**Hand-over after the visit to the regional health service's supply agency**

The agency picks infusion fluids and dressings by hand from flow racks, and lifting injuries are rising. It wants a six-axis industrial robot arm on its own pedestal, with a gripper for cases. The control cabinet is a separate lot. With the other public stores on the framework, plan for 300 a year.

- Load: 180 kg at the tool flange, gripper included, centred 240 mm ahead of the flange and 270 mm off its axis. Heavier tools will follow.
- Reach: 3,100 mm from the first axis to the wrist centre.
- Ranges and speeds, axes 1 to 6: ±185° at 105°/s; -120 to +70° at 107°/s; -120 to +155° at 114°/s; ±350° at 179°/s; ±125° at 172°/s; ±350° at 219°/s.
- Cases: 600 mm deep, up to 340 wide, 220 to 260 high, up to 50 kg.
- Racks: each lane has three roller tracks, 50 mm wide at 120 mm pitch. Lanes are 480 mm apart. Case undersides lie 0.6 to 3.0 m above the floor, their near faces 2.4 m from the first axis.
- Cases set down within 3 mm.
- Floor space 2.2 x 2.2 m, M24 anchors. The depots can lift 1.5 t at a time.
- Tool flange to ISO 9409-1-125. Supplies: three-phase 400 V, and air at 6 bar.
- The load stays held if power or air fails. The first three axes need mechanical end stops that hold against their own drives.
- Spares are tendered openly, so replaceable bearings and seals must be standard trade sizes.
- Price decides most of the score. We need arm, pedestal and gripper made for no more than €45,000, without the cabinet.

## Design

**One shoulder for a low rack and a high one**

I start from the cases. If a case rests 180 mm below the flange's axis, the wrist centre has to work between 0.78 and 3.18 m above the floor. The shoulder belongs halfway, so I put it at 1,990 mm: a 1,400 mm pedestal and a column that rises only 590 to axis 2. A low pedestal under a tall column would give the same height, but the extra metre would be a casting that turns with axis 1. Sawn tube that stands still is cheaper, and price decides the tender.

The shoulder could sit over axis 1 or ahead of it. Over the axis, the level arm carries its load 3,555 mm out, which is 180 x 9.81 x 3.555 = 6,280 Nm on axis 2. With the shoulder 750 ahead and links of 1,150 and 1,200, the lever is 1,150 + 1,200 + 215 + 240 = 2,805 mm and the moment 4,950 Nm. I take the offset. At the lowest case the link arm then lies about level with the arm hanging some 80° from it. At the highest, the link arm stands nearly upright and the arm is level.

**Holding up a level arm**

The arm's own mass brings axis 2 to an estimated 9,500 Nm. A 28 Nm motor through a 267:1 reducer gives 28 x 267 x 0.85, a little over 6,300 Nm. A larger drive would cost more and weigh more on every axis 1 move, so I add a counterbalance.

A coil spring is the obvious one. The pull should rise from 27 to 44 kN over 340 mm, a rate of 50 N/mm, so the spring would be deflected by about 880 mm in all. The pins come within 780 mm of each other, and it doesn't fit. An oil cylinder with two nitrogen accumulators does. Its ring area, bore 70 less rod 40, is 2,592 mm². With the link level the gas stands at about 131 bar, which gives 34 kN on a 177 mm lever, or 6,000 Nm. That leaves the drive 3,500 Nm, against its 6,300. It works hardest with the link leaning back at -120° and the arm level, where the gas pulls with the load: 28.5 kN x 121 mm = 3,450 Nm, and load and wrist add 2,460. That makes 5,900, less what the elbow's weight takes off.

The other axes, loaded as the brief says:

- Axis 3: the load asks up to 180 x 9.81 x (1.201 + 0.529) = 3,050 Nm, and a wrist of about 70 kg another 820. The reducer is rated at 4,900 Nm, and the rest is for the arm casting and what sits on it.
- Axes 4 and 5: the load centre lies up to 529 mm from their axes, 934 Nm. They have 1,290 and 1,100 Nm.
- Axis 6: 270 mm gives 477 Nm against 570.
- Axis 1: reaching 105°/s in one second takes 4,170 Nm for the load alone at full reach. The arm may nearly double that, and the drive peaks at 12,000 Nm.

Every joint is a bought cycloidal reducer whose own bearings carry the link, helped on axis 5 by a ball bearing opposite. The three main axes share one 5.5 kW motor type.

**Iron behind the elbow, aluminium ahead of it**

At 300 a year sand castings suit the large hollow bodies; permanent moulds of this size would hardly be paid back. Base, column and link arm are ductile iron, which is cheap and takes the counterbalance's pull. The lug behind the column stands on a channel gusset that runs down to the casting's floor. Ahead of the elbow each kilogram counts on axes 2 and 3, so the arm, fork and swivel housing are A356. The wrist housing is turned from 6061 bar, because it is round and full of bearing seats.

The pedestal is S235 square tube, with legs and rakers of 140 x 8, and 12 mm gussets. The 30 mm deck is milled only on the robot's seat, after welding. Tube needs sawing and welding but no pattern.

**Three drives through one wrist**

Motors 4 and 5 could sit at the wrist. Their 20 kg would then add 235 Nm to axis 3, so they go behind the elbow. They drive forward through two tubular shafts, 38 outside and 32 bore. The shafts turn at up to 4,950 rpm and should whirl at about 7,500. A solid 20 mm bar has 0.4 of the tube's radius of gyration, would whirl near 3,000, and is ruled out. Motor 6 is smaller and sits inside the arm, on the wrist housing.

Spur stages of 22 to 50 teeth bring drives 4 and 5 to the centre line. Reducer 4 is hollow: wheel 5 turns a shaft through it, and motor 6 a thinner one inside that. Mitre gears and a toothed belt in each cheek of the fork take drives 5 and 6 on to axis 5. At rated torque the belt of axis 5 carries 1,100 / 75 / 0.8 = 18 Nm, or 480 N at the pulley. Twelve M12 screws hold the fork on reducer 4: 12 x 60 kN x 0.1 x 65 mm = 4,700 Nm by friction, against a peak of 3,200.

**Stops, cables and the case**

Axis 1 turns through 370°, so a fixed stop would block part of its range. A lug on the column pushes a slider along a guide until it meets the end at 187°. Axes 2 and 3 have polyurethane buffers 2° past their ranges.

The arm's leads rise through a 100 mm bore in axis 1, arch behind the column, and run through the hollow link arm and round the elbow. The gripper's hose comes off a spring reel, because whole turns of axes 4 and 6 take 1.5 m of it. Angles are read by resolvers on the motors. Encoders at the joints would be more direct, but they mean six more instruments and their leads, and I leave them out for price.

The gripper slides four 56 mm tines between and beside the roller tracks. The gaps are 64, which leaves 7 mm on each side of a 50 mm track. A pad on an air cylinder clamps from above and covers heights of 190 to 290 mm.

Drawing the lowest case out level bends axis 5 to about 113°. A square upper rear corner on the gripper would be good only to about 110°: at 113° it would pass the arm, 125 mm in radius, with under 3 mm. So the back plate ends 30 mm lower, the bridge starts 20 mm further forward, and the side plates slope between them and carry the bridge. At 113° the bridge's rear edge, 296 mm from axis 5, then stands 296 x sin 150.5° - 125 = 21 mm off the arm. They meet at about 117°.

**Building and servicing it**

The pedestal is welded, milled, drilled and anchored. Reducer 1 goes into the column, the base is bolted to it from below, and this turret is set on two pins and eight M24 bolts. Motor 1, the shoulder's reducer, the link arm and motor 2 follow. The wrist is built on a bench and slides into the arm from the front with its long shafts. The arm is then hung on the link, and the counterbalance, harness and gripper come last. Two holes in the base, reached through its side openings, bring every ring screw within a driver's reach as axis 1 turns. The oil of axis 1 drains by a hose behind a cover.

**Check against the brief**

- Load: met on rated torque. Axis 5 carries 934 of its 1,100 Nm before its own housing, and the 166 left would hold 79 kg at the flange, far more than that weighs. Axis 2 relies on its gas charge, hence the gauge.
- Reach: met, 750 + 1,150 + 1,201 = 3,101 mm.
- Ranges: met on axes 1 to 4 and 6. Axis 5 has ±125° bare, but this gripper meets the arm at about 110°, or 117° on the side of its cut corner: missed with the gripper on. Reaching the lowest case takes about 80° and drawing it out level about 113°, both on that side. Whether the full 125° is needed with the gripper on is a question for the agency.
- Speeds: met by the motors' speed limits. Motor 5 is fastest, at 4,886 rpm plus 68 when axis 4 turns too, and is good for 5,000. Under full load: missed on the motors' rated powers. Axis 2 raising the level arm at full speed takes 3,500 x 1.87 / 0.85 = 7.7 kW, or up to 13 leaning back, and axis 3, for load and wrist alone, 3,870 x 1.99 / 0.85 = 9.1 kW, more than their motors' rated 5.5. Axis 4 takes 934 x 3.12 / 0.8 = 3.6 kW and axis 5 takes 3.5, from motors rated 3, and axis 6 takes 2.3 from one rated 2.2. All five torques are within the motors' ratings, axis 2 closest at 5,900 / 267 / 0.85 = 26 of 28 Nm. Before release the makers' curves must allow them at these speeds, for a move and averaged over a cycle; a motor that falls short needs a dearer one with more power in the same width, as motors 4 to 6 have no room beside them.
- Cases: met, with 380 mm between the side plates for 340. Case and gripper weigh 50 + 40 = 90 kg, so heavier tools can use the rest of the 180. Case heights: met, as the gripper's cut corner leaves axis 5 the 113° that the lowest case takes. Lanes: met, the gripper is 416 mm wide.
- Setting down within 3 mm: to be tested, since the joints have no encoders.
- Floor space: met, 1,970 mm over the foot plates, with holes for M24 anchors.
- Lifting: met, about 1,225 kg for robot and gripper and 900 kg for the pedestal.
- Tool flange: met, an 80 mm pilot, with M10 threads and a 10 mm pin hole on a 125 circle. Supplies: met, 400 V motors and a 6 bar clamp.
- Holding the load: every motor has a brake, and the clamp's valves have check valves. If the gas is lost too, brake 2 must hold 9,500 / 267 = 36 Nm, so the main motors are ordered with brakes of 72 Nm, twice that for a hanging load. Brakes 4, 5 and 6 have to hold 6.3, 5.5 and 4.0 Nm and need the same doubling, but their orders name no torque yet. To be tested, also that the reducers take these brakes closing at speed.
- End stops: missed for a runaway arm, and to be tested against the drives' torque. Axis 2 at its 16,000 Nm peak puts 69 kN on one 50 mm buffer, and 35 MPa is much for polyurethane. The buffers aren't meant for a crash at full speed, and are renewed after one. But they have to catch a runaway arm: before release, each axis's energy at full speed with 180 kg on has to be worked out, and buffers, lugs and axis 1's guide sized for it and for the peak torques, which adds weight. With the link arm lowered, axis 2's buffer may give 40 mm at most, or the counterbalance's piston strikes its gland head.
- Standard spares: met for the bearings (60, 62 and 63 series, HK 1210, GE 40) and shaft seals (DIN 3760) outside the bought reducers and motors. The O-rings, up to 424 x 3.5, and the counterbalance's rod and piston seals have to be checked against trade lists, and the agency asked whether reducers and motors may be renewed whole.
- Cost: not costed, so the €45,000 isn't shown; it takes quotes for reducers, motors and castings before release. Sand castings, the tube pedestal, the shared main motor and the missing joint encoders serve it.
- The long shafts' whirling speed is an estimate, still to be tested.

Three things required above before release aren't in the model yet: the buffers, lugs and axis 1's guide aren't sized for full speed or proven for the peak torques, the motors aren't yet settled by their makers' curves, and brakes 4 to 6 have no stated torque.

design.py (build123d, millimetres) builds the pieces and their assembly, and ends with product, the parts list, where each made piece names the folder of its shop programs. Its other words: bodies: what moves as one, the first standing still; joins: how the copies of a body hold; joints: a tree, each at 0 in the pose drawn; stops: copies that meet at the end of a range; loops: pins that close a linkage; couples: gears, screws, belts and cables; followers: pushed along until they touch; cables: drawn only; order: each copy with the way it comes from, and how far; show: about six seconds of the product at work; stands: false if it is held, hung or bolted down; mounted: what a wall, door or bench holds; pushed: stays until it is moved on; yearly: how many are made in a year; spec: the ratings, loads, sizes and flows of such a product; drives: what moves each axis; tools: tool points with their payload. Part 1 of 5:

FILE: design.py
"""Shelf-mounted six-axis robot (180 kg, 3100 mm reach) on its pedestal, with a case gripper."""

import math
from bisect import bisect
from functools import cache
from itertools import accumulate
from typing import NamedTuple

from build123d import *


class Holes(NamedTuple):
    """Like holes. Each place lies on the face, z out of it. With a thread length, d is the thread's size."""
    places: list
    d: float
    depth: float
    thread: float = 0
    reamed: bool = False
    fine: float = 0

    @property
    def pitch(self):
        return self.fine or PITCH[self.d]

    @property
    def drill(self):
        return round(self.d - self.pitch + 0.01, 1) if self.thread else self.d


class Round(NamedTuple):
    """A turned shape along z: where it starts, its steps (diameter, up to z) outside and inside, and the chamfer on their edges."""
    start: float
    outer: list
    inner: list = []
    chamfer: float = 0.5

    @property
    def end(self):
        return self.outer[-1][1]


class Key(NamedTuple):
    """A DIN 6885 A parallel key, and how deep it sits in its shaft."""
    w: float
    h: float
    length: float
    sunk: float


class Mitre(NamedTuple):
    """A mitre gear: front, sunk and back are where its face, its bore and its hub end, from the apex."""
    module: float
    teeth: int
    face: float
    bore: float
    hub: float
    front: float
    sunk: float
    back: float


class Motor(NamedTuple):
    """A housed servomotor: flange face on z = 0, shaft toward -z; stator, brake and cap are where those parts end."""
    square: float
    plate: float
    pilot: float
    circle: float
    screw: float
    shaft: float
    reach: float
    key: Key
    across: float
    stator: float
    brake: float
    cap: float
    plug: float
    plug_way: int = -1


def at(origin, way, x_dir=None):
    """A place whose z axis points along way."""
    return Location(Plane(origin, x_dir=x_dir, z_dir=way))


def polar(r, angle, centre=(0, 0)):
    return centre[0] + r * math.cos(math.radians(angle)), centre[1] + r * math.sin(math.radians(angle))


def circle_of(face, d, count, first=0):
    return [face * Pos(*polar(d / 2, first + 360 * k / count)) for k in range(count)]


def grid_of(face, dx, dy):
    return [face * Pos(i * dx / 2, j * dy / 2) for i, j in ((-1, -1), (1, -1), (1, 1), (-1, 1))]


def lifted(places, by):
    return [place * Pos(0, 0, by) for place in places]


def level(z):
    return Pos(0, 0, z)


def under(z):
    return Pos(0, 0, z) * Rot(180, 0, 0)


def radial(r, angle, z, rise=0):
    """A place on a round wall about z, facing out; rise tips it up by the wall's draft."""
    return Rot(0, 0, angle) * Pos(r, 0, z) * Rot(0, 90 - rise, 0)


def buffer_seats(r, z, contacts, stop_w, rise):
    """Seats of two buffers whose end faces meet the flanks of a stop when it stands at those angles."""
    return [Rot(0, 0, angle) * Pos(r, way * (stop_w / 2 + BUFFER_H)) * radial(0, -90 * way, z, rise) for angle, way in zip(contacts, (-1, 1))]


def notch(gauge, frame):
    """The zeroing notch under that gauge's pin, in the piece at that frame."""
    return Holes([frame.inverse() * gauge * level(-GAUGE_REACH)], *NOTCH)


def ring_groove(sealed, z, cord=3.5, way=-1):
    """Diameter, from and to of a groove that squeezes an O-ring by a fifth against the diameter sealed; way is 1 in a bore."""
    return sealed + way * 1.6 * cord, z, z + 1.2 * cord


# ---------------------------------------------------------------- axes
DECK_TOP = 1400
SHOULDER_X, SHOULDER_Y = 750, 590
LINK_LENGTH, ELBOW_OFFSET, ARM_LENGTH, FLANGE_X = 1150, 41, 1200, 215
A3_POSE, A5_POSE = 67, -67
A2_RANGE, A3_RANGE = (-120, 70), (-120, 155)

# In the links' frames x points forward, y up and z across, toward the link arm's side.
BASE = level(DECK_TOP)
COLUMN = BASE * at((0, 0, 0), (0, 1, 0), (-1, 0, 0))
AXIS_1 = at((0, 0, 0), (0, 1, 0), (-1, 0, 0))
AXIS_2 = Pos(SHOULDER_X, SHOULDER_Y)
LINK = COLUMN * AXIS_2
LINK_END = Pos(LINK_LENGTH, 0)
AXIS_3 = Pos(0, ELBOW_OFFSET)
ARM = LINK * LINK_END * Rot(0, 0, -A3_POSE) * AXIS_3.inverse()
FORK = ARM * Pos(ARM_LENGTH, 0)
FORWARD = at((0, 0, 0), (1, 0, 0), (0, 1, 0))
BACKWARD = at((0, 0, 0), (-1, 0, 0), (0, 1, 0))
ROLL = FORK * BACKWARD
SWIVEL = FORK * Rot(0, 0, -A5_POSE)
TWIST = SWIVEL * FORWARD

# ---------------------------------------------------------------- fits and standard parts
PITCH = {3: 0.5, 4: 0.7, 5: 0.8, 6: 1, 8: 1.25, 10: 1.5, 12: 1.75, 16: 2, 20: 2.5, 24: 3}
CLEAR = {3: 3.4, 4: 4.5, 5: 5.5, 6: 6.6, 8: 9, 10: 11, 12: 13.5, 16: 17.5, 20: 22, 24: 26}
HEAD = {3: 5.5, 4: 7, 5: 8.5, 6: 10, 8: 13, 10: 16, 12: 18, 16: 24}
HEX_KEY = {3: 2.5, 4: 3, 5: 4, 6: 5, 8: 6, 10: 8, 12: 10, 16: 14}
PLAY, SPIGOT, TIGHT, GAP = 0.04, 0.03, 0.02, 0.1  # on the diameter: a slip fit, the spigot of a motor or reducer, a press fit, the running gap in a bought unit
CORD, THIN_CORD = 3.5, 2  # O-rings
STOCK, DRAFT, LEAD_IN = 4, 2, 1
SPOT_FACE, SPOT_DEPTH = {5: 10, 6: 11}, 1.5  # DIN 974, under screw heads on a cast face
# No key's flank bears more than 95 MPa at its drive's peak torque, or 40 MPa at the rated one.
KEY_4, KEY_5, KEY_6, KEY_8, KEY_10, KEY_12 = Key(4, 4, 25, 2.5), Key(5, 5, 18, 3), Key(6, 6, 25, 3.5), Key(8, 7, 20, 4), Key(10, 8, 32, 5), Key(12, 8, 25, 5)
LOOSE_KEYS = (KEY_4, KEY_5, KEY_6, KEY_8, KEY_10)
# Each axis has a gauge cartridge on one link and a notch on the next. The zeroing probe pushes the sprung pin across the gap, and finds the
# notch's deepest point as the axis creeps past; the converter board keeps the angle at which each notch was measured
GAUGE_REACH, GAUGE_GAP, GAUGE_LUG, GAUGE_THREAD, NOTCH = 20, 1, (14, 26), (8, 16, 11), (5, 0.5)
# The controller stops each axis OVERRUN short of its buffers. These are squeezed end-on: they are meant to take the drive's peak torque, which is to be tested, and are renewed after a crash. They aren't sized yet to catch a runaway arm.
OVERRUN, BUFFER_D, BUFFER_H = 2, 50, 40
ACCESS_THREAD = (25, 30, 25)  # M25 x 1.5, for a blind plug
MAIN_MOTOR = Motor(190, 18, 180, 215, 12, 32, 58, KEY_10, 184, 235, 305, 350, 28)
WRIST_MOTOR = Motor(130, 14, 110, 145, 8, 20, 50, KEY_6, 126, 150, 200, 235, 24)
HAND_MOTOR = Motor(96, 10, 80, 100, 6, 16, 30, KEY_5, 86, 170, 215, 245, 20, 1)
MOTOR_PILOT = 3.5
PILOT_GROOVE = ring_groove(MAIN_MOTOR.pilot, -2.9, THIN_CORD)
FIXTURE = 6.8  # holes that screw a large casting or plate to the machine table

# ---------------------------------------------------------------- pedestal
DECK, DECK_T, DECK_HOLE = 1220, 30, 120
DECK_SEAT, DECK_RING, DECK_SNOUT = 28, (700, 1040), (130, 310)  # the robot's seat is milled down to this thickness after welding
LEG, LEG_WALL, LEG_R, RAKE = 140, 8, 1175, 43
BEAM, RAIL, RAIL_TOP, TUBE_WALL = 120, 100, 650, 6
FOOT, FOOT_T, ANCHOR_PITCH = 300, 20, 230
HUB_D, HUB_H = 168, 224
GUSSET_T, GUSSET_LOW, ARCH_R, ARCH_Z = 12, 560, 830, 320
EYE_D, EYE_R, EYE_ANGLES = 130, 1030, (26, 38, 50)
DECK_UNDER = DECK_TOP - DECK_SEAT
CORNER_R = DECK / math.sqrt(2) - LEG / 2
KNEE_Z = DECK_UNDER - (LEG_R - CORNER_R) * math.tan(math.radians(RAKE))
KNEE_MITRE = (90 - RAKE) / 2
KNEE = (LEG_R - LEG / 2, KNEE_Z - LEG / 2 * math.tan(math.radians(KNEE_MITRE)))
DIAGONALS = [Rot(0, 0, 45 + 90 * k) for k in range(4)]
SIDES = [Rot(0, 0, 90 * k) for k in range(4)]
# Sawn tubes: side, wall, length on the centre line, mitre at the start and at the end.
LEG_CUT = (LEG, LEG_WALL, KNEE[1] - FOOT_T, 0, KNEE_MITRE)
RAKER_CUT = (LEG, LEG_WALL, (DECK_UNDER - KNEE[1]) / math.sin(math.radians(RAKE)), -KNEE_MITRE, RAKE - 90)
RAIL_R = LEG_R / math.sqrt(2)
BEAM_CUT = (BEAM, TUBE_WALL, DECK - BEAM - LEG * math.sqrt(2), -45, 45)
RAIL_CUT = (RAIL, TUBE_WALL, 2 * RAIL_R - LEG * math.sqrt(2), -45, 45)
ANCHOR_HOLES = Holes(grid_of(level(FOOT_T), ANCHOR_PITCH, ANCHOR_PITCH), CLEAR[24], FOOT_T + 1)

# ---------------------------------------------------------------- base frame and axis 1 (z up from the deck)
# Octagons: distance of the corner faces, and of the side faces, from the axis.
BASE_FOOT, BASE_LOW, BASE_HIGH = (500, 425), (400, 385), (315, 305)
BASE_FOOT_T, BASE_H, BASE_WALL, BASE_CEILING = 34, 205, 16, 172
BASE_SLOPE = math.degrees(math.atan((BASE_LOW[1] - BASE_HIGH[1]) / (BASE_H - BASE_FOOT_T)))
WELL_D, WELL_RIM, WELL_STEP, WELL_UNDER, WELL_SEAT = 430, 530, 189, 80, 110
FORK_SLOT, FORK_SLOT_Z = (200, 66), 133
BOLT_CIRCLE, BOLT_SPREAD, BOLT_SEAT, BOLT_SPOT = 920, 8, 32, 52
SNOUT_TURN, SNOUT_W, SNOUT_LOW, SNOUT_HIGH, SNOUT_TOP = Rot(0, 0, 135), 290, 570, 515, BASE_H + 1
HOOD_IN, HOOD_OUT, HOOD_W, HOOD_H, HOOD_WALL, HOOD_LEAN = 305, 510, 270, 115, 6, 15
SNOUT_MOUTH, HOOD_PITCH = (130, 190), (140, 236)
HOOD = SNOUT_TURN * Pos((HOOD_IN + HOOD_OUT) / 2, 0, SNOUT_TOP)
SERVICE = Rot(0, 0, -45) * Pos((BASE_LOW[1] + BASE_HIGH[1]) / 2, 0, (BASE_FOOT_T + BASE_H) / 2) * Rot(0, 90 - BASE_SLOPE, 0)
SERVICE_COVER, SERVICE_MOUTH, SHEET_T = (130, 210), (76, 140), 3
SERVICE_SCREWS = grid_of(Pos(), 70, SERVICE_COVER[1] - 32)
BASE_BOLTS = [side * Pos(*polar(BOLT_CIRCLE / 2, way * BOLT_SPREAD)) for side in SIDES for way in (-1, 1)]
BASE_PINS = circle_of(Pos(), BOLT_CIRCLE, 2)
BASE_PIN = Round(0, [(20, 50)], [], 1)
SWORD_PIN, SWORD_LAND = Round(0, [(20 + 2 * TIGHT, BASE_PIN.end / 2), (20 - PLAY / 2, BASE_PIN.end)], [], 1), 5  # the second pin is relieved along the line between the two
DECK_SNOUT_AT = SNOUT_TURN * Pos(SNOUT_LOW + 10 - DECK_SNOUT[0] / 2, 0, DECK_SEAT)
EARTH = Pos(-425, 118, BASE_FOOT_T)  # for the 16 mm2 earth lead
PILOT_DEPTH = 5
RING_D, RING_LOW, RING_TOP = 520, 240, 350
RING_PLAY = 0.16  # of reducer 1 in its two large milled seats; the spur stage's backlash takes it up
CASE_1 = Round(120, [(400, 210), (RING_D, RING_LOW), (430 - RING_PLAY, 260)], [(340 + GAP, 254.2), (140 + GAP, 260)], 1)
CARRIER_1 = Round(WELL_SEAT, [(340 - RING_PLAY, 254)], [(112, 224), (152 + GAP, 254)], 1)
CASE_1_SCREWS = circle_of(under(RING_LOW), 480, 20, 9)
CARRIER_1_SCREWS = circle_of(under(WELL_SEAT), 280, 12, 15)
RING_ACCESS, RING_ACCESS_D = CASE_1_SCREWS[4::10], 30  # behind each fork slot: axis 1 brings every ring screw over these holes, to be tightened or taken out
DRAIN, DRAIN_RECESS = Rot(0, 0, -45) * Pos(95, 0), (16.4, 1.6)  # the reducer drains through its carrier and the base, by a hose that ends behind the service cover
DRAIN_HOSE = [(0, 0, 14), (0, 0, 58), (160, 0, 58), (210, 0, -20)]
GAUGE_1 = radial(RING_D / 2 + GAUGE_REACH, 210, 225, DRAFT)
TUBE_D, TUBE_COLLAR = 110, (120, 6)  # the carrier shuts the tube's collar into this recess
CABLE_TUBE = Round(WELL_UNDER, [(TUBE_D + 4 * TIGHT, WELL_SEAT - TUBE_COLLAR[1]), (TUBE_COLLAR[0] - 2, WELL_SEAT - 0.3), (TUBE_D, 335)], [(100, 335)], 1)
CASE_1_GROOVE, CARRIER_1_RECESS = ring_groove(430, 248), ring_groove(TUBE_D, 120, way=1)
# Axis 1 turns more than once round: the column's lug pushes a slider along by its buffer until that meets the end of its guide, at 187 degrees either way
STOP_SEAT, STOP_ARC_R = level(BASE_H - 2) * Rot(0, 0, -90), 286
STOP_LAND, STOP_LAND_AT = (372, 104), Pos(0, 263)
STOP_GUIDE, STOP_GUIDE_H, STOP_GRIP = (33, 44), 43, 26  # half angle and width
SLIDER_STEPS, SLIDER_TRAVEL, SLIDER_PLAY = [(3.5, 34, 23.5), (1.5, 26, 87)], 22, 0.4  # foot and post: half angle, width, top
STOP_BUFFER, STOP_BUFFER_Z, STOP_BUFFER_GRIP = (7, 44), 47, 0.4  # half angle and width, underside, and how far it is stretched over the post
STOP_BUFFER_EYES, STOP_BUFFER_EYE_D = [polar(STOP_ARC_R, 90 + way * 7.5) for way in (-1, 1)], 10
STOP_SCREWS = [Pos(*polar(STOP_ARC_R, 90 + way * STOP_GUIDE[0])) for way in (-1, 1)]
STOP_HOLES = Holes(lifted(STOP_SCREWS, STOP_GUIDE_H), CLEAR[16], STOP_GUIDE_H + 1)
SWING_MODULE, SWING_TEETH, SWING_GEAR_Z = 2.5, (24, 96), (264, 288)
CENTRE_GEAR = Round(224.2, [(152, CARRIER_1.end), (140, SWING_GEAR_Z[0]), (SWING_MODULE * (SWING_TEETH[1] + 2), SWING_GEAR_Z[1])], [(114, SWING_GEAR_Z[1])])
MOTOR_1_AT = Pos(0, SWING_MODULE * sum(SWING_TEETH) / 2)
MOTOR_1_Z = 470
MOTOR_1 = MOTOR_1_AT * level(MOTOR_1_Z) * Rot(0, 0, 180)
PINION_BEARING_Z = (302, 322)  # a 6210 beside the teeth takes the tooth force, 1 kN rated and 2.4 kN peak; its outer ring floats in the tower
SWING_PINION = Round(262, [(SWING_MODULE * (SWING_TEETH[0] + 2), 290), (53.5, PINION_BEARING_Z[0]), (50 + TIGHT / 2, PINION_BEARING_Z[1]), (48, MOTOR_1_Z - 6)],
                     [(18, 372), (11, MOTOR_1_Z - MAIN_MOTOR.reach), (MAIN_MOTOR.shaft, MOTOR_1_Z - 6)])
DECK_FIXTURE = Holes(circle_of(level(DECK_T), DECK_RING[0] - 40, 8), FIXTURE, DECK_T + 1)
GUSSET_FIXTURE = Holes([Pos(x, y, GUSSET_T) for x, y in ((115, 1340), (570, 1340), (1005, 600))], FIXTURE, GUSSET_T + 1)  # in its corners
DECK_HOLES = {
    "bolts": Holes(lifted(BASE_BOLTS, DECK_SEAT), 24, DECK_SEAT + 12, DECK_SEAT + 6),
    "pins": Holes(lifted(BASE_PINS, DECK_SEAT), 20, DECK_SEAT + 2, reamed=True),
}
BASE_HOLES = {
    "fixture": Holes(circle_of(level(WELL_SEAT + PILOT_DEPTH), 386, 6), FIXTURE, 42),
    "carrier": Holes(lifted(CARRIER_1_SCREWS, WELL_SEAT - WELL_UNDER), CLEAR[16], 34),
    "bolts": Holes(lifted(BASE_BOLTS, BOLT_SEAT), 25, BOLT_SEAT + 1),
    "pins": Holes([p * under(0) for p in BASE_PINS], 20, BASE_FOOT_T + 2, reamed=True),
    "hood": Holes(grid_of(HOOD * Pos(-12, 0), *HOOD_PITCH), 6, 20, 15),
    "earth": Holes([EARTH], 8, 22, 18),
    "stop": Holes([STOP_SEAT * p for p in STOP_SCREWS], 16, 34, 28),
    "cover": Holes([SERVICE * p for p in SERVICE_SCREWS], 8, 20, 17),
    "drain": Holes([DRAIN * under(WELL_UNDER)], 10, WELL_SEAT - WELL_UNDER + 1, 12, fine=1),
    "gauge": Holes([GAUGE_1], *GAUGE_THREAD),
}

# ---------------------------------------------------------------- rotating column and axis 2
# Rows of a lofted body: x, y from and to, z from and to, fullness of the section.
COLUMN_ROWS = [(-175, 312, 396, -130, 30, 2.6), (-100, 305, 462, -208, 36, 2.8), (0, 305, 545, -250, 40, 3), (110, 312, 628, -276, 44, 3), (200, 335, 688, -290, 60, 3),
               (310, 392, 738, -302, 80, 3), (450, 412, 782, -318, 78, 3), (620, 392, 808, -330, 58, 3), (750, 375, 805, -330, 50, 3)]
COLUMN_WALL, POD_R = 14, 215
RESTING_FLAT = 804  # a flat on which the column rests while its ring is milled
DOME_TOP, DOME_R, FLOOR_UNDER, FLOOR_TOP = 425, 170, 300, 322
POCKET, POCKET_Z, POCKET_R = (30, 46), 296, 226
TOWER_D, TOWER_BORE, HOSE_HOLE, TUBE_HOLE = 176, 116, 82, 118
TOWER_SEAT = (90, 328)  # H7, for the pinion's bearing, and its upper end
HOSE_COLLAR = [(112, 410, MOTOR_1_Z - 2), (100, 460, 515)]  # the conduit's socket: diameter, from, to
COLUMN_CLIP, CLIP_BOSS_D = Pos(310, 445, 90), 44
CABLE_WINDOW, CABLE_WINDOW_D = (250, 510), 70
MOUTH_R, MOUTH_TIP, MOUTH_TIP_R = 150, (-115, 35), 80
PIVOT, LUG_D, LUG_Z = (-205, 600), 96, (106, 300)
# The bracket that carries the balancer's lug: an open frame on the motor side, a back wall and a gusset.
FRAME = [(360, 694), (-142, 708), (-312, 540), (-215, 440), (-150, 360), (60, 360), (360, 560)]
FRAME_WINDOW, FRAME_Z, FRAME_EDGE = [(215, 636), (-185, 626), (-25, 455)], (-140, -90), 18
FRAME_RIB, FRAME_RIB_AT = (170, 24, 12), Pos(-174, 478, FRAME_Z[0]) * Rot(0, 0, -32)
BACK_X, BACK_T, BACK_Y, BACK_Z = -264, 40, (335, 606), (-110, 205)
FAR_GUSSET, FAR_GUSSET_Z = [(-262, 612), (-150, 622), (-106, 470), (-106, 326), (-180, 326), (-262, 440)], (110, 216)
# The gusset is a channel whose walls run through the crown to the floor: the counterbalance's 44 kN stress it and the lug to 100 MPa at most
CHANNEL, CHANNEL_FLOOR = [(-223, 280), (-138, 280), (-138, 468), (-160, 552), (-223, 552)], 174
SIDE_HOLES = [at((181, 577, -279), (-0.3, 0.34, -0.89)), at((131, 579, -254), (-0.46, 0.57, -0.68))]  # for a hose holder
STOP_1_LUG, STOP_1_R, STOP_1_Z = (36, 44), 304, 271
SEAL_1 = (110, 130, 12)  # DIN 3760
SEAT_2, SEAT_2_D, MOTOR_2_Z, LINK_SEAT_2 = 70, 400, -25, 150
CASE_2 = Round(10, [(330 - SPIGOT, SEAT_2), (395, 100), (330, 142)], [(280 + GAP, 142)], 1)
CARRIER_2 = Round(12, [(280 - SPIGOT, LINK_SEAT_2)], [(56 + GAP, 100), (0, LINK_SEAT_2)], 1)
SUN_2 = Round(-18, [(56, 99)], [(MAIN_MOTOR.shaft, MOTOR_2_Z + MAIN_MOTOR.reach), (11, 73), (18, 99)])
CASE_2_SCREWS = circle_of(level(SEAT_2), 365, 16, 11.25)
CARRIER_2_SCREWS = circle_of(level(LINK_SEAT_2), 220, 12, 20)
CASE_2_GROOVE = ring_groove(330, 56)
MOTOR_2 = under(MOTOR_2_Z) * Rot(0, 0, 180)
MOTOR_FACE_D = 252
STOP_2_R, STOP_2_ANGLE, STOP_2_Z, STOP_2_TOP, STOP_2 = 231, 255, 118, 144, (50, 58)
BOSS_D = 44
BOX, BOX_WALL, BOX_H, BOX_EAR = (124, 160), 6, 80, (10, 204, 56)
BOX_AT = Pos(BACK_X - BOX[0] / 2, 445, -20)
BOX_SCREWS = grid_of(at((BOX[0] / 2, 0, BOX_H - BOX_EAR[2] / 2), (-1, 0, 0), (0, 1, 0)), 182, 28)
PIN_D, PIN_DEPTH = 50, 90
OIL_1_TOP = 428
OIL_1 = [AXIS_1 * Pos(x, y, OIL_1_TOP) for x, y in ((-130, 145), (-172, 92))]
OIL_2 = circle_of(AXIS_2 * MOTOR_2 * level(STOCK), 276, 2, 90)
COLUMN_FIXTURE = Holes([at((450, y, z), (0, way, 0)) for z in (-20, -140) for y, way in ((785, 1), (409, -1))], FIXTURE, 34)
COLUMN_HOLES = {
    "ring": Holes([AXIS_1 * p for p in CASE_1_SCREWS], 16, 44, 40),
    "motor 1": Holes(circle_of(AXIS_1 * MOTOR_1, MAIN_MOTOR.circle, 4, 45), 12, 28, 22),
    "case 2": Holes([AXIS_2 * p for p in CASE_2_SCREWS], 12, 30, 24),
    "motor 2": Holes(circle_of(AXIS_2 * MOTOR_2, MAIN_MOTOR.circle, 4, 45), 12, 23, 20),
    "clip": Holes([COLUMN_CLIP], 20, 35, 30),
    "box": Holes([BOX_AT * p for p in BOX_SCREWS], 6, 18, 14),
    "oil 1": Holes(OIL_1, 10, 65, 12, fine=1),
    "oil ways": Holes([port * under(FLOOR_UNDER - OIL_1_TOP) for port in OIL_1], 9, 65),
    "oil 2": Holes(OIL_2, 10, 38, 12, fine=1),
    "side": Holes(SIDE_HOLES, 12, 24, 19),
}

# ---------------------------------------------------------------- link arm and axis 3
LINK_ROWS = [(0, -200, 200, 160, 292, 5), (150, -166, 166, 156, 298, 4.5), (320, -138, 138, 152, 306, 4), (650, -124, 124, 156, 314, 4), (870, -130, 130, 172, 316, 4),
             (1020, -142, 142, 186, 314, 4.5), (LINK_LENGTH, -150, 150, 190, 312, 5)]
LINK_PARTING, LINK_WALL, LINK_SEAT_3, HUB_FLOOR, HUB_RELIEF, HUB_BLEND = 235, 20, 180, 30, 130, 10
HUB_2, HUB_3 = (320, 320), (266, 232)  # diameters of the seat's boss and of the pocket behind it
HUB_FLARE = 6
CABLE_WAY, CORE_HOLE_X, CORE_HOLE_D = 64, 667, 50
CABLE_WAY_Z = (232, 254)
GROMMETS = [Pos(x, 0, z) * FORWARD for x, z in zip((154, LINK_LENGTH - 143), CABLE_WAY_Z)]
LINK_EARTH = Rot(0, 0, 215) * Pos(80, 0, LINK_SEAT_2 + HUB_FLOOR)
CRANK_R, CRANK_ANGLE, CRANK_D, CRANK_TOP = 178, 95, 90, LUG_Z[1]
CRANK = polar(CRANK_R, CRANK_ANGLE)
CONTACTS_2 = (STOP_2_ANGLE + A2_RANGE[0] - OVERRUN, STOP_2_ANGLE + A2_RANGE[1] + OVERRUN)
BUFFERS_2 = buffer_seats(STOP_2_R, STOP_2_Z, CONTACTS_2, STOP_2[1], -DRAFT)
BUTTRESS = [(-26, 0), (26, 0), (19, 28), (-41, 82), (-66, 60)]  # behind each buffer: out from its middle, and back from its seat
EAR, EAR_Z = [(-70, -22), (29, -3), (22, 30), (-41, 86), (-125, 66)], (175, 247)  # joins the upper buttress to the hub
STOP_3_R, STOP_3_Z, STOP_3_LOW, STOP_3_AT, STOP_3 = 205, 138, 113, Pos(LINK_LENGTH - 232, 0), (120, 40)
GAUGE_2, GAUGE_3 = radial(165 + GAUGE_REACH, 50, 128, -DRAFT), LINK_END * radial(135 + GAUGE_REACH, 145, 160, -DRAFT)
SEAT_3, SEAT_3_D, MOTOR_3_Z = 105, 330, -115
CASE_3 = Round(55, [(270 - SPIGOT, SEAT_3), (325, 130), (270, 172)], [(230 + GAP, 172)], 1)
CARRIER_3 = Round(57, [(230 - SPIGOT, LINK_SEAT_3)], [(56 + GAP, 140), (0, LINK_SEAT_3)], 1)
SUN_3 = Round(50, [(56, 139)], [(MAIN_MOTOR.shaft, 105), (11, 125), (18, 139)])
CASE_3_SCREWS = circle_of(level(SEAT_3), 300, 16, 11.25)
CARRIER_3_SCREWS = circle_of(level(LINK_SEAT_3), 180, 10, 18)
CASE_3_GROOVE = ring_groove(270, 91)
MOTOR_3 = under(MOTOR_3_Z) * Rot(0, 0, -90)
LINK_HOLES = {
    "carrier 2": Holes(lifted(CARRIER_2_SCREWS, HUB_FLOOR), CLEAR[16], HUB_FLOOR + 1),
    "carrier 3": Holes([LINK_END * p for p in lifted(CARRIER_3_SCREWS, HUB_FLOOR)], CLEAR[16], HUB_FLOOR + 1),
    "buffers": Holes(BUFFERS_2, 16, 32, 28),
    "earth": Holes([LINK_EARTH], 8, 22, 18),
    "gauges": Holes([GAUGE_2, GAUGE_3], *GAUGE_THREAD),
}
LINK_FIXTURE = Holes([p for face in (level(LINK_SEAT_2), LINK_END * level(LINK_SEAT_3)) for p in circle_of(face * level(HUB_FLOOR - 1), 90, 3)], FIXTURE, HUB_FLOOR)

# ---------------------------------------------------------------- arm (x along axis 4, from below axis 3)
ARM_ROWS = [(-138, -168, 150, -86, 86, 5), (-60, -170, 150, -98, 94, 4), (60, -166, 146, -104, 98, 3.2), (210, -150, 134, -110, 106, 2.6), (450, -130, 124, -119, 119, 2.2),
            (700, -123, 123, -123, 123, 2), (900, -122, 122, -122, 122, 2)]
ARM_WALL, ARM_BACK, ARM_FRONT, ARM_D, ARM_BORE, COLLAR = 12, -165, 936, 250, 206, 50
BACK_PAD, BACK_PAD_R, BACK_WALL, BACK_PASSAGE = (284, 134), 24, 43, 76  # motor 4's seat, passage and screws stay 5 mm or more clear of the elbow's oil
BACK_RELIEF, BACK_FLOOR = (252, 102), 28  # the pad is cored out from inside down to this thickness
MOTOR_3_FLANGE, MOTOR_3_BOSS = 14, (30, 33)  # a thin flange with a boss inside for each screw: across, high
SHAFT_OFFSET = 72
WRIST_MOTORS = [at((ARM_BACK, way * SHAFT_OFFSET, 0), (-1, 0, 0), side) for way, side in ((1, (0, 0, -1)), (-1, (0, -1, 0)))]
CONTACTS_3 = (180 + A3_RANGE[0] - OVERRUN, 180 + A3_RANGE[1] + OVERRUN)
HORN_DRAFT = 1.2
BUFFERS_3 = [AXIS_3 * place for place in buffer_seats(STOP_3_R, STOP_3_Z, CONTACTS_3, STOP_3[1], HORN_DRAFT)]
HORN_W, HORN_KNEE, HORN_TOP = 44, (266, 226), 165  # one cast horn carries both buffers: its width, the radii of its knee, and its top
LOOP_R, LOOP_ANGLE, HARNESS_D, HARNESS_Z, CLIP_REACH = 135, 17, 38, 470, 30  # the harness reaches the arm in the one sector that the link arm never sweeps
BEND_R, ARM_CLIP_H = 3 * HARNESS_D + 1, 180
ARM_CLIP = AXIS_3 * Rot(0, 0, LOOP_ANGLE) * Pos(2 * LOOP_R - CLIP_REACH, 0, HORN_TOP + 2)
LOAD_PAD, LOAD_PAD_R, LOAD_PAD_FLARE, LOAD_PAD_AT = (150, 110), 15, 15, at((322, 142, 0), (0, 1, 0), (1, 0, 0))
ARM_FACE = FORWARD * level(ARM_FRONT)
WRIST_SCREWS = [Pos(*polar(114, side + angle)) for side in (0, 180) for angle in (-37.5, -22.5, -7.5, 7.5, 22.5, 37.5)]
SEAL_3, ELBOW_WALL = (32, 52, 7), (34, 48)  # DIN 3760
ELBOW_RIM = [AXIS_3 * radial(SEAT_3_D / 2 + 2.5, angle, 52) for angle in (67.5, 112.5)]  # oil plugs
ELBOW_GRUB_Z = -68
OIL_4 = [(-60, 334), (-120, 354)]  # the wrist housing's filler and drain: angle, and distance from the wrist centre
# Blind plugs close the ways to motor 3's set screw and to those two plugs
ARM_ACCESS = [AXIS_3 * radial(139.5, 90, ELBOW_GRUB_Z, -23.7), *[Pos(ARM_LENGTH, 0) * BACKWARD * radial(122, angle, z) for angle, z in OIL_4]]
ARM_GLAND = Pos(380, 50, 118)  # motor 6's leads enter beside the folded link arm
ARM_HOLES = {
    "oil": Holes(ELBOW_RIM, 10, 38, 12, fine=1),
    "access": Holes(ARM_ACCESS, *ACCESS_THREAD, fine=1.5),
    "gland": Holes([ARM_GLAND], 25, 35, 30, fine=1.5),
    "case 3": Holes([AXIS_3 * p for p in CASE_3_SCREWS], 12, 32, 28),
    "motor 3": Holes(circle_of(AXIS_3 * MOTOR_3, MAIN_MOTOR.circle, 4, 45), 12, 27, 22),
    "motors 4, 5": Holes([p for face in WRIST_MOTORS for p in circle_of(face, WRIST_MOTOR.circle, 4, 45)], 8, 23, 19),
    "wrist": Holes([ARM_FACE * p for p in WRIST_SCREWS], 10, 30, 24),
    "buffers": Holes(BUFFERS_3, 16, 32, 28),
    "clip": Holes([ARM_CLIP], 16, 32, 28),
    "load": Holes(grid_of(LOAD_PAD_AT, 110, 60), 8, 20, 17),
}
ELBOW_DRIVE = ARM * AXIS_3 * Rot(0, 0, 90)
ELBOW_SLEEVE = Round(MOTOR_3_Z + 6, [(50, -15)], [(MAIN_MOTOR.shaft, -15)])
ELBOW_SHAFT = Round(MOTOR_3_Z + MAIN_MOTOR.reach, [(MAIN_MOTOR.shaft + 2 * TIGHT, ELBOW_SLEEVE.end), (35, ELBOW_SLEEVE.end + 4), (MAIN_MOTOR.shaft - PLAY, SUN_3.inner[0][1])])
ELBOW_THREAD = Holes([level(ELBOW_SHAFT.end)], 10, 28, 24)
ELBOW_GRUB = Holes([at((25, 0, ELBOW_GRUB_Z), (1, 0, 0))], 8, 14, 12)
ELBOW_KEYS = [(KEY_10, MAIN_MOTOR.shaft, -36), (KEY_10, MAIN_MOTOR.shaft, 80)]  # key, shaft diameter, middle along z

# ---------------------------------------------------------------- wrist: axis 4 and the input gears (z back from the wrist centre)
WRIST_SEAT, GEAR_FACE, PINION_WALL, GEAR_WALL, HOUSING_BACK, MOTOR_6_Z = ARM_LENGTH - ARM_FRONT, 314, 361, 370, 410, 452
BEARING = {6004: (20, 42, 12, 27), 6005: (25, 47, 12, 32), 6010: (50, 80, 16, 59), 6204: (20, 47, 14, 28.6), 6210: (50, 90, 20, 62), 6304: (20, 52, 15, 30.4)}  # bore, outside, width, inner ring
# The wrist has three oil baths, each with a filler and a drain: the spur gears with reducer 4, the fork's mitre gears, and the swivel housing with reducer 6.
PINION_SEAL, INNER_SEAL, CROSS_SEAL, SWIVEL_SEAL = (20, 35, 7), (12, 22, 7), (25, 40, 7), (55, 80, 8)  # DIN 3760
SEALS_4_Z = GEAR_WALL + BEARING[6004][2] + 2
BEARING_SEAT = {number: outside - TIGHT for number, (_, outside, _, _) in BEARING.items()}  # N6
CASE_4 = Round(242, [(ARM_D, WRIST_SEAT), (ARM_BORE - SPIGOT, GEAR_FACE)], [(160 + GAP, 310), (168, GEAR_FACE)], 1)
CARRIER_4 = Round(232, [(160 - SPIGOT, 309)], [(BEARING_SEAT[6005], 244), (41, 246), (62 + GAP, 300.2), (56 + GAP, 309)])
INPUT_4 = Round(246.2, [(62, 300), (56, 311), (44 + 3 * TIGHT, 337)], [(28, 337)])
CARRIER_4_SCREWS = [Pos(*polar(65, side + angle), CARRIER_4.start) for side in (0, 180) for angle in range(-60, 61, 24)]  # twelve M12 hold 4700 Nm by friction
HOUSING_SCREWS = circle_of(level(GEAR_FACE), 186, 6, 30)
HOUSING = Round(311, [(168 - SPIGOT, GEAR_FACE), (204, HOUSING_BACK), (114, MOTOR_6_Z)],
                [(112, PINION_WALL), (BEARING_SEAT[6004], SEALS_4_Z - 2), (36, SEALS_4_Z), (INNER_SEAL[1], SEALS_4_Z + INNER_SEAL[2]), (16, 393), (38, MOTOR_6_Z - 4), (HAND_MOTOR.pilot, MOTOR_6_Z)])
PINION_ROOM, PINION_PASSAGE = 54, 32  # a press sleeve reaches the front bearing's inner ring through the passage
MOTOR_6 = level(MOTOR_6_Z) * Rot(0, 0, -90)
SPUR_MODULE, SPUR_TEETH, SPUR_W, BACKLASH = 2, (22, 50), 16, 0.12
PINION_D, WHEEL_D = (SPUR_MODULE * (teeth + 2) for teeth in SPUR_TEETH)
TEETH_4, TEETH_5 = ((z, z + SPUR_W) for z in (321, 341))
WHEEL_4 = Round(INPUT_4.outer[1][1], [(64, TEETH_4[0]), (WHEEL_D, TEETH_4[1])], [(44, TEETH_4[1])])
WHEEL_5 = Round(TEETH_5[0], [(WHEEL_D, TEETH_5[1]), (38, GEAR_WALL - 2)], [(22, GEAR_WALL - 2)])
JOINT, JOINT_BORE, JOINT_SLOT = Round(0, [(42, 108)], [(20, 34), (0, 74), (20, 108)], 1), 34, 22  # DIN 808
JOINT_GRUB = Holes([radial(JOINT.outer[0][0] / 2, -90, JOINT_BORE / 2)], 8, 14, 12)
MOTOR_END = ARM_LENGTH - ARM_BACK - WRIST_MOTOR.reach
# The front joint is locked on its pinion on the bench. The rear one lies a finger's reach inside the motor's seat, and floats on the motor's key.
JOINTS_Z = (HOUSING_BACK + 2, MOTOR_END - 2 + JOINT_BORE - JOINT.end)
PINION_4, PINION_5 = (Round(z0 - 2, [(PINION_D, z1 + 2), (26, PINION_WALL), (20 + TIGHT / 2, HOUSING_BACK), (20 - PLAY / 2, JOINTS_Z[0] + JOINT_BORE)]) for z0, z1 in (TEETH_4, TEETH_5))
PINION_KEYS = [(KEY_6, 20, JOINTS_Z[0] + JOINT_BORE / 2)]
PINION_AT = [Rot(0, 0, side) * Pos(SHAFT_OFFSET, 0) * Rot(0, 0, 180 / SPUR_TEETH[0]) for side in (0, 180)]
STUB_D = 33
FRONT_STUB = Round(JOINTS_Z[0] + JOINT.end - JOINT_BORE + 1, [(20 + 2 * TIGHT, JOINTS_Z[0] + JOINT.end), (STUB_D - PLAY, 575)])
REAR_STUB = Round(1070, [(STUB_D - PLAY, 1110), (25, JOINTS_Z[1]), (20 + 2 * TIGHT, JOINTS_Z[1] + JOINT_BORE - 1)])
LONG_SHAFT = Round(545, [(38, 1100)], [(STUB_D, FRONT_STUB.end), (32, REAR_STUB.start), (STUB_D, 1100)], 0)
FRONT_STUB_KEYS, REAR_STUB_KEYS = [(KEY_6, 20, FRONT_STUB.start + 16)], [(KEY_6, 20, REAR_STUB.end - 16)]
SHAFT_5 = Round(207, [(30 + 2 * TIGHT, 229), (32, 232), (25 + TIGHT / 2, 244), (24.5, WHEEL_5.start), (22 + 2 * TIGHT, GEAR_WALL), (20 + TIGHT / 2, SEALS_4_Z - 2)], [(16, 217), (13, SEALS_4_Z - 2)])
SHAFT_5_KEYS = [(KEY_8, 30, 218), (KEY_6, 22, 355)]
SHAFT_6 = Round(185, [(14 + 1.5 * TIGHT, 205), (16, 206.5), (12 + TIGHT, MOTOR_6_Z - HAND_MOTOR.reach)], [], 0.3)
SHAFT_6_KEYS = [(KEY_5, 14, 195), (KEY_4, 12, SHAFT_6.end - 14)]
COUPLING_6 = Round(394, [(32, MOTOR_6_Z - 5)], [(12, SHAFT_6.end), (HAND_MOTOR.shaft, MOTOR_6_Z - 5)])
COUPLING_GRUB = Holes([at((0, 16, COUPLING_6.end - 8), (0, 1, 0))], 8, 12, 11)
HOUSING_HOLES = {
    "oil": Holes([radial(HOUSING.outer[1][0] / 2, *port) for port in OIL_4], 10, 48, 12, fine=1),
    "access": Holes(lifted(COUPLING_GRUB.places, 41), 9, 42),
    "case": Holes(lifted(HOUSING_SCREWS, HOUSING_BACK - GEAR_FACE), CLEAR[8], HOUSING_BACK - HOUSING.start + 1),
    "motor": Holes(circle_of(MOTOR_6, HAND_MOTOR.circle, 4, 45), 6, 19, 15),
}

# ---------------------------------------------------------------- wrist: fork, axis 5, axis 6
CROSS = Pos(-170, 0)  # the cross shafts; with two pulleys of 48 teeth and the tensioner this takes a 585-5M belt
CHEEK_R, CHEEK_IN, CHEEK_SEAT, CHEEK_OUT, CHEEK_RIM = (115, 67), 96, 110, 132, 12
CHEEK_GRIP = 7  # flanges on a cheek are this thin, so that the belts pass over their screws
NECK_D, NECK_BACK, NECK_FLAT, NECK_TIP = 184, 236, 212, (50, 166)
BRIDGE_D, BEVEL_ROOM, WRIST_PILOT, WRIST_STOCK = 104, 84, 4, 3
CHEEKS = [Pos(), Rot(180, 0, 0)]
COVER_RIM, COVER_H, COVER_WALL, COVER_LEAN = 6, 37, 4.5, 8
COVER_SCREWS = [Pos(*polar(CHEEK_R[0] - 6.5, angle)) for angle in (-100, -35, 35, 100)] + [CROSS * Pos(*polar(CHEEK_R[1] - 6.5, angle)) for angle in (105, 180, 255)]
LARGE_MITRE, SMALL_MITRE = Mitre(2.5, 30, 12, 30, 48, 31, 37, 59), Mitre(2, 20, 9, 14, 26, 15, 15, 35)
PULLEY_TEETH, PULLEY_D, PULLEY_BORE, PULLEY_Z, PULLEY_W, BELT_W, BELT_T = 48, 75.25, 20, 122, 31, 25, 1.7
PULLEY_WASHER = (8.4, 24, 2)
PULLEY_END = PULLEY_Z + PULLEY_W - 0.5  # short of the pulley's face, so that the washer clamps it
# A toothed idler inside each belt pushes one span outward; turning its eccentric hub takes up 2 mm of belt
TENSIONER_AT, TENSIONER_THROW, ROLLER_TEETH, ROLLER_D = Pos(-112, 39), 2, 24, 37.05
TENSIONER = Round(CHEEK_SEAT + 1, [(22, PULLEY_Z + 2.9), (17, PULLEY_Z + 30.1), (19, PULLEY_Z + 33)], [], 0.3)
ROLLER = Round(PULLEY_Z + 3, [(ROLLER_D, PULLEY_Z + 30)], [(17 + GAP, PULLEY_Z + 30)], 0.3)
TENSIONER_SCREW, TENSIONER_SEAT = TENSIONER_AT * Pos(TENSIONER_THROW, 0), 28
# The belt pulls 480 N at rated torque and 1180 N at peak. Even tensioned for the peak, the 6304 beside it lasts 20,000 h at a third of top speed.
CARTRIDGE = Round(62, [(50 + TIGHT / 2, 78), (SWIVEL_SEAL[0], 89), (82 - PLAY, CHEEK_SEAT), (106, CHEEK_SEAT + CHEEK_GRIP), (80, PULLEY_Z)],
                  [(BEARING_SEAT[6004], 74), (35, 100), (CROSS_SEAL[1], 107), (BEARING_SEAT[6304], PULLEY_Z)])
SPACER = Round(CARTRIDGE.inner[0][1], [(CROSS_SEAL[0], CARTRIDGE.inner[2][1])], [(PULLEY_BORE + PLAY, CARTRIDGE.inner[2][1])])  # between the inner rings; the seal runs on it
CARTRIDGE_SCREWS = circle_of(level(CHEEK_SEAT), 94, 6)
CARTRIDGE_HOLES = Holes(lifted(CARTRIDGE_SCREWS, CHEEK_GRIP), CLEAR[6], CHEEK_GRIP + 1)
CARTRIDGE_AT = [CROSS * CHEEKS[0], CROSS * CHEEKS[1], CHEEKS[1]]
CROSS_SHAFTS = [CARTRIDGE_AT[0], CARTRIDGE_AT[1] * Rot(0, 0, 180 / SMALL_MITRE[1]), CARTRIDGE_AT[2] * Rot(0, 0, A5_POSE + 180 / SMALL_MITRE[1])]
CROSS_JOURNALS = [(26, CARTRIDGE.start), (PULLEY_BORE + TIGHT / 2, PULLEY_Z), (PULLEY_BORE, PULLEY_END)]
CROSS_5 = Round(LARGE_MITRE.sunk, [(LARGE_MITRE.bore + 2 * TIGHT, LARGE_MITRE.back), (33, LARGE_MITRE.back + 2), *CROSS_JOURNALS])
CROSS_6 = Round(SMALL_MITRE.sunk, [(SMALL_MITRE.bore + 1.5 * TIGHT, SMALL_MITRE.back), *CROSS_JOURNALS])
PULLEY_KEY = (KEY_6, PULLEY_BORE, PULLEY_Z + PULLEY_W / 2)
PULLEY_THREAD = Holes([level(PULLEY_END)], 8, 19, 16)
CROSS_5_KEYS, CROSS_6_KEYS = ([(key, mitre.bore, (mitre.sunk + mitre.back) / 2), PULLEY_KEY] for key, mitre in ((KEY_8, LARGE_MITRE), (KEY_5, SMALL_MITRE)))
CASE_5 = Round(56, [(172 - SPIGOT, CHEEK_SEAT), (204, CHEEK_SEAT + CHEEK_GRIP), (172, PULLEY_Z)], [(136 + GAP, PULLEY_Z)], 1)
CARRIER_5 = Round(48, [(136 - SPIGOT, PULLEY_Z)], [(40 + GAP, PULLEY_Z)])
INPUT_5 = Round(56, [(40, PULLEY_Z), CROSS_JOURNALS[-1]])
CASE_5_SCREWS = circle_of(level(CHEEK_SEAT), 188, 14)
CARRIER_5_SCREWS = circle_of(level(CARRIER_5.start), 114, 12, 15)
FORK_SEATS = [(CHEEKS[0], 172, 205), *[(place, 82, 108) for place in CARTRIDGE_AT]]  # place, bore, spot face
FORK_SEAT_DEPTH = 40
COVER_HOLES = Holes(lifted(COVER_SCREWS, COVER_RIM - SPOT_DEPTH), CLEAR[5], COVER_RIM)
GAUGE_4 = BACKWARD * Rot(0, 0, -52) * Pos(103, 0) * under(CASE_4.start - GAUGE_REACH)
GAUGE_5 = radial(72.8 + GAUGE_REACH, 205, -68, DRAFT)
OIL_5 = [CROSS * radial(60, angle, 0) for angle in (88, -88)]
FORK_HOLES = {
    "carrier 4": Holes([BACKWARD * p for p in CARRIER_4_SCREWS], 12, 25, 21),
    "case 5": Holes(CASE_5_SCREWS, 8, 20, 17),
    "cartridges": Holes([place * p for place in CARTRIDGE_AT for p in CARTRIDGE_SCREWS], 6, 19, 16),
    "tensioners": Holes([cheek * TENSIONER_SCREW * level(TENSIONER.start) for cheek in CHEEKS], 8, 22, 19),
    "covers": Holes([cheek * level(CHEEK_OUT) * p for cheek in CHEEKS for p in COVER_SCREWS], 5, 16, 13),
    "gauges": Holes([GAUGE_4, GAUGE_5], *GAUGE_THREAD),
    "oil": Holes(OIL_5, 10, 22, 12, fine=1),
}
SWIVEL_HUB, SWIVEL_Z, SWIVEL_FRONT, SWIVEL_ROOM = 150, (-87, 52), 170, 52
SWIVEL_BARREL = [(46, 20), (50, 86), (90, 118)]  # radius, distance from axis 5
CASE_6 = Round(122, [(146 - PLAY, SWIVEL_FRONT), (180, 177), (146, 186)], [(122 + GAP, 186)], 1)
CASE_6_GROOVE = ring_groove(146, 158)
CARRIER_6 = Round(124, [(122 - PLAY, 190)], [(34 + GAP, 168), (0, 190)])
SUN_6 = Round(118, [(34, 167.5)], [(15, 150), (0, 167.5)])
CASE_6_SCREWS = circle_of(level(SWIVEL_FRONT), 163, 12, 15)
CARRIER_6_SCREWS = circle_of(level(CARRIER_6.end), 102, 12, 15)  # twelve M10 hold 2900 Nm by friction
FLANGE_SHAFT = Round(CROSS_6.start, [CROSS_6.outer[0], (25, 50), (20 + TIGHT / 2, 64), (18, 117.5), (15 - PLAY, 148)])
FLANGE_SHAFT_KEYS = [CROSS_6_KEYS[0], (KEY_5, 15, 136)]
FLANGE_BEARING_Z = FLANGE_SHAFT.outer[1][1]
CIRCLIP_GROOVE = (49.5, FLANGE_SHAFT.outer[2][1], FLANGE_SHAFT.outer[2][1] + 1.85)  # DIN 472 47 x 1.75, against the mitre gear's thrust
SWIVEL_SEATS = [(level(SWIVEL_Z[1]), 136, WRIST_PILOT), (under(SWIVEL_Z[0]), BEARING_SEAT[6010], -SWIVEL_Z[0] - CARTRIDGE.start), (FORWARD * level(SWIVEL_FRONT), 146, 50)]  # face, bore, depth
MITRE_PASSAGE = 43.5
GAUGE_6 = Pos(201, 0, 80 + GAUGE_REACH)  # in a holder that reaches over the tool flange's rim
HOLDER, HOLDER_T, HOLDER_NOSE, HOLDER_PAD, HOLDER_LAND = (76, 20), 6, 10, (34, 24), (40, 30)
HOLDER_SCREWS = [Pos(-x, 0) for x in (42, 58)]
HOLDER_SEAT = GAUGE_6 * Pos(-50, 0, -HOLDER_T)
HOLDER_HOLES = [Holes([Pos()], *GAUGE_THREAD), Holes(HOLDER_SCREWS, CLEAR[5], HOLDER_T + 1)]
OIL_6 = [radial(SWIVEL_HUB / 2, angle, 0) for angle in (120, -120)]
SWIVEL_HOLES = {
    "carrier 5": Holes(CARRIER_5_SCREWS, 10, 24, 21),
    "case 6": Holes([FORWARD * p for p in CASE_6_SCREWS], 8, 20, 16),
    "holder": Holes([GAUGE_6 * p for p in lifted(HOLDER_SCREWS, -HOLDER_T)], 5, 15, 12),
    "notch": notch(FORK * GAUGE_5, SWIVEL),
    "oil": Holes(OIL_6, 10, 51, 12, fine=1),
}
# ISO 9409-1-125: eleven M10 and one 10 H7 on a circle of 125, pilot 80 H7.
FLANGE = Round(187, [(160, FLANGE_X)], [(122, CARRIER_6.end), (25, 207), (80, FLANGE_X)], 1)
FLANGE_GRIP, FLANGE_NOTCH = 12, notch(SWIVEL * GAUGE_6, TWIST)
TOOL_HOLES = circle_of(level(FLANGE_X), 125, 12)
FLANGE_HOLES = {
    "tool": Holes(TOOL_HOLES[1:], 10, 22, 18),
    "pin": Holes(TOOL_HOLES[:1], 10, 12, reamed=True),
    "carrier": Holes(lifted(CARRIER_6_SCREWS, FLANGE_X - CARRIER_6.end), CLEAR[10], FLANGE_X - CARRIER_6.end + 1),
}

# ---------------------------------------------------------------- counterbalance (z from the column's lug toward the crank)
# Charged to 105 bar at its shortest, it reaches 170 bar and 44 kN after 340 mm. It takes 6000 of the 9500 Nm that the level, loaded arm asks of axis 2.
ROD_END_Z, ROD_END_REACH, BALL_D, BALL_W = 30, 85, 53, 28  # GE 40 UK-2RS to ISO 12240-1: the pull never lets go, so the balls run dry in PTFE fabric
BALANCER_PIN = Round(-PIN_DEPTH, [(PIN_D + 4 * TIGHT, 0), (60, 10), (46, ROD_END_Z - BALL_W / 2), (40 - TIGHT, ROD_END_Z + BALL_W / 2 - 0.2)], [], 1)
PIN_THREAD = Holes([level(BALANCER_PIN.end)], 12, 30, 24)
PIN_CAP = Round(0, [(46, 6)], [(CLEAR[12], 6)])
PINS_AT = [COLUMN * Pos(*PIVOT, LUG_Z[1]), LINK * Pos(*CRANK, CRANK_TOP)]
PULL = Vector(SHOULDER_X + CRANK[0] - PIVOT[0], SHOULDER_Y + CRANK[1] - PIVOT[1])
BALANCER = PINS_AT[0] * at((0, 0, ROD_END_Z), PULL, (0, 0, 1))
ROD_TIP = BALANCER * under(PULL.length)
BORE, ROD_D, BARREL_D, SPIGOT_D, END_THREAD = 70, 40, 90, 84, 30  # M90 x 2 and M30 x 2
BARREL = Round(105, [(SPIGOT_D - 0.1, 120), (BARREL_D, 495), (SPIGOT_D - 0.1, 510)], [(BORE, 510)], 1)
BARREL_CAP = Round(47, [(END_THREAD, ROD_END_REACH), (106, 143)], [(0, BARREL.start), (SPIGOT_D, 117), (BARREL_D, 143)], 1)
ROD_BUSH = (ROD_D + 0.1, 44, 20)  # on the oil side of the seal; pressing it in closes its bore by 0.075, which leaves 0.065 of play
GLAND_HEAD = Round(472, [(116, 574)], [(BARREL_D, 498), (SPIGOT_D, BARREL.end), (60, 528), (ROD_BUSH[1], 548), (ROD_D + 0.3, 574)], 1)
PISTON_SPIGOT = 32  # an O-ring on it seals the piston to the rod, ahead of the thread
ROD = Round(47, [(END_THREAD, ROD_END_REACH), (ROD_D - PLAY, 619), (PISTON_SPIGOT - PLAY, 633), (END_THREAD, 668)], [], 1)
PISTON = Round(ROD.outer[1][1], [(BORE - 0.08, 669)], [(PISTON_SPIGOT, 635), (END_THREAD, 669)], 1)  # it stays clear of the gland head however far axis 2 squeezes its buffer
ROD_FLATS, ROD_FLAT = [radial(18, angle, 102) for angle in (0, 180)], (22, 30)  # for a 36 spanner
# The piston is tightened with a pin spanner, and locked by a set screw on its dry side.
PISTON_HOLES = {"spanner": Holes(circle_of(level(PISTON.end), 50, 2, 90), 6, 8), "lock": Holes([radial(BORE / 2, 0, 655)], 8, 27, 24)}
ROD_SEAL, PISTON_SEAL, WIPER = (ROD_D, 50, 7.3), (60, BORE, 7.3), (ROD_D, 48, 4)  # in housings to ISO 5597 and ISO 6195
LIP = 0.35  # a U-cup's lips are this much proud of what they press on
# Grooves: diameter, from, to. These O-rings are of 90 Shore.
BARREL_GROOVES = [ring_groove(SPIGOT_D, 109), ring_groove(SPIGOT_D, 501.8)]
CAP_GROOVES, CAP_RECESSES = [(27, 80, 85)], [(91, 117, 122)]
HEAD_RECESSES = [(91, 493, 498), (ROD_SEAL[1], 552, 559.5), (WIPER[1], 567, 571)]
ROD_GROOVES, PISTON_GROOVES = [(27, 80, 85), (27, 633, 638), (PISTON_SPIGOT - 4, 624, 627.3)], [(PISTON_SEAL[0], 631, 638.5)]
ACCUMULATOR_R, ACCUMULATOR_D, ACCUMULATOR_L, EAR_R, EAR_TOP, GALLERY_Z = 105, 90, 300, 22, 534, 519
ACCUMULATORS = [Rot(0, 0, angle) * Pos(ACCUMULATOR_R, 0) * under(GLAND_HEAD.start) for angle in (0, 90)]
# Each port has a machined face and a bonded seal.
GALLERIES = [radial(ACCUMULATOR_R + EAR_R - 3, angle, GALLERY_Z) for angle in (0, 90)]
FILLER, BREATHER = radial(57, -90, GALLERY_Z), radial(53, 90, 95)
PORT_FACE, PORT_SEAL, ACCUMULATOR_SEAL = 24, (12.7, 18, 1.5), (20.7, 28, 1.5)
CAP_HOLES = [Holes([BREATHER], 8, 28, 12), Holes([Pos(0, 28, BARREL.start)], 5, 10)]  # they vent the dry side of the piston
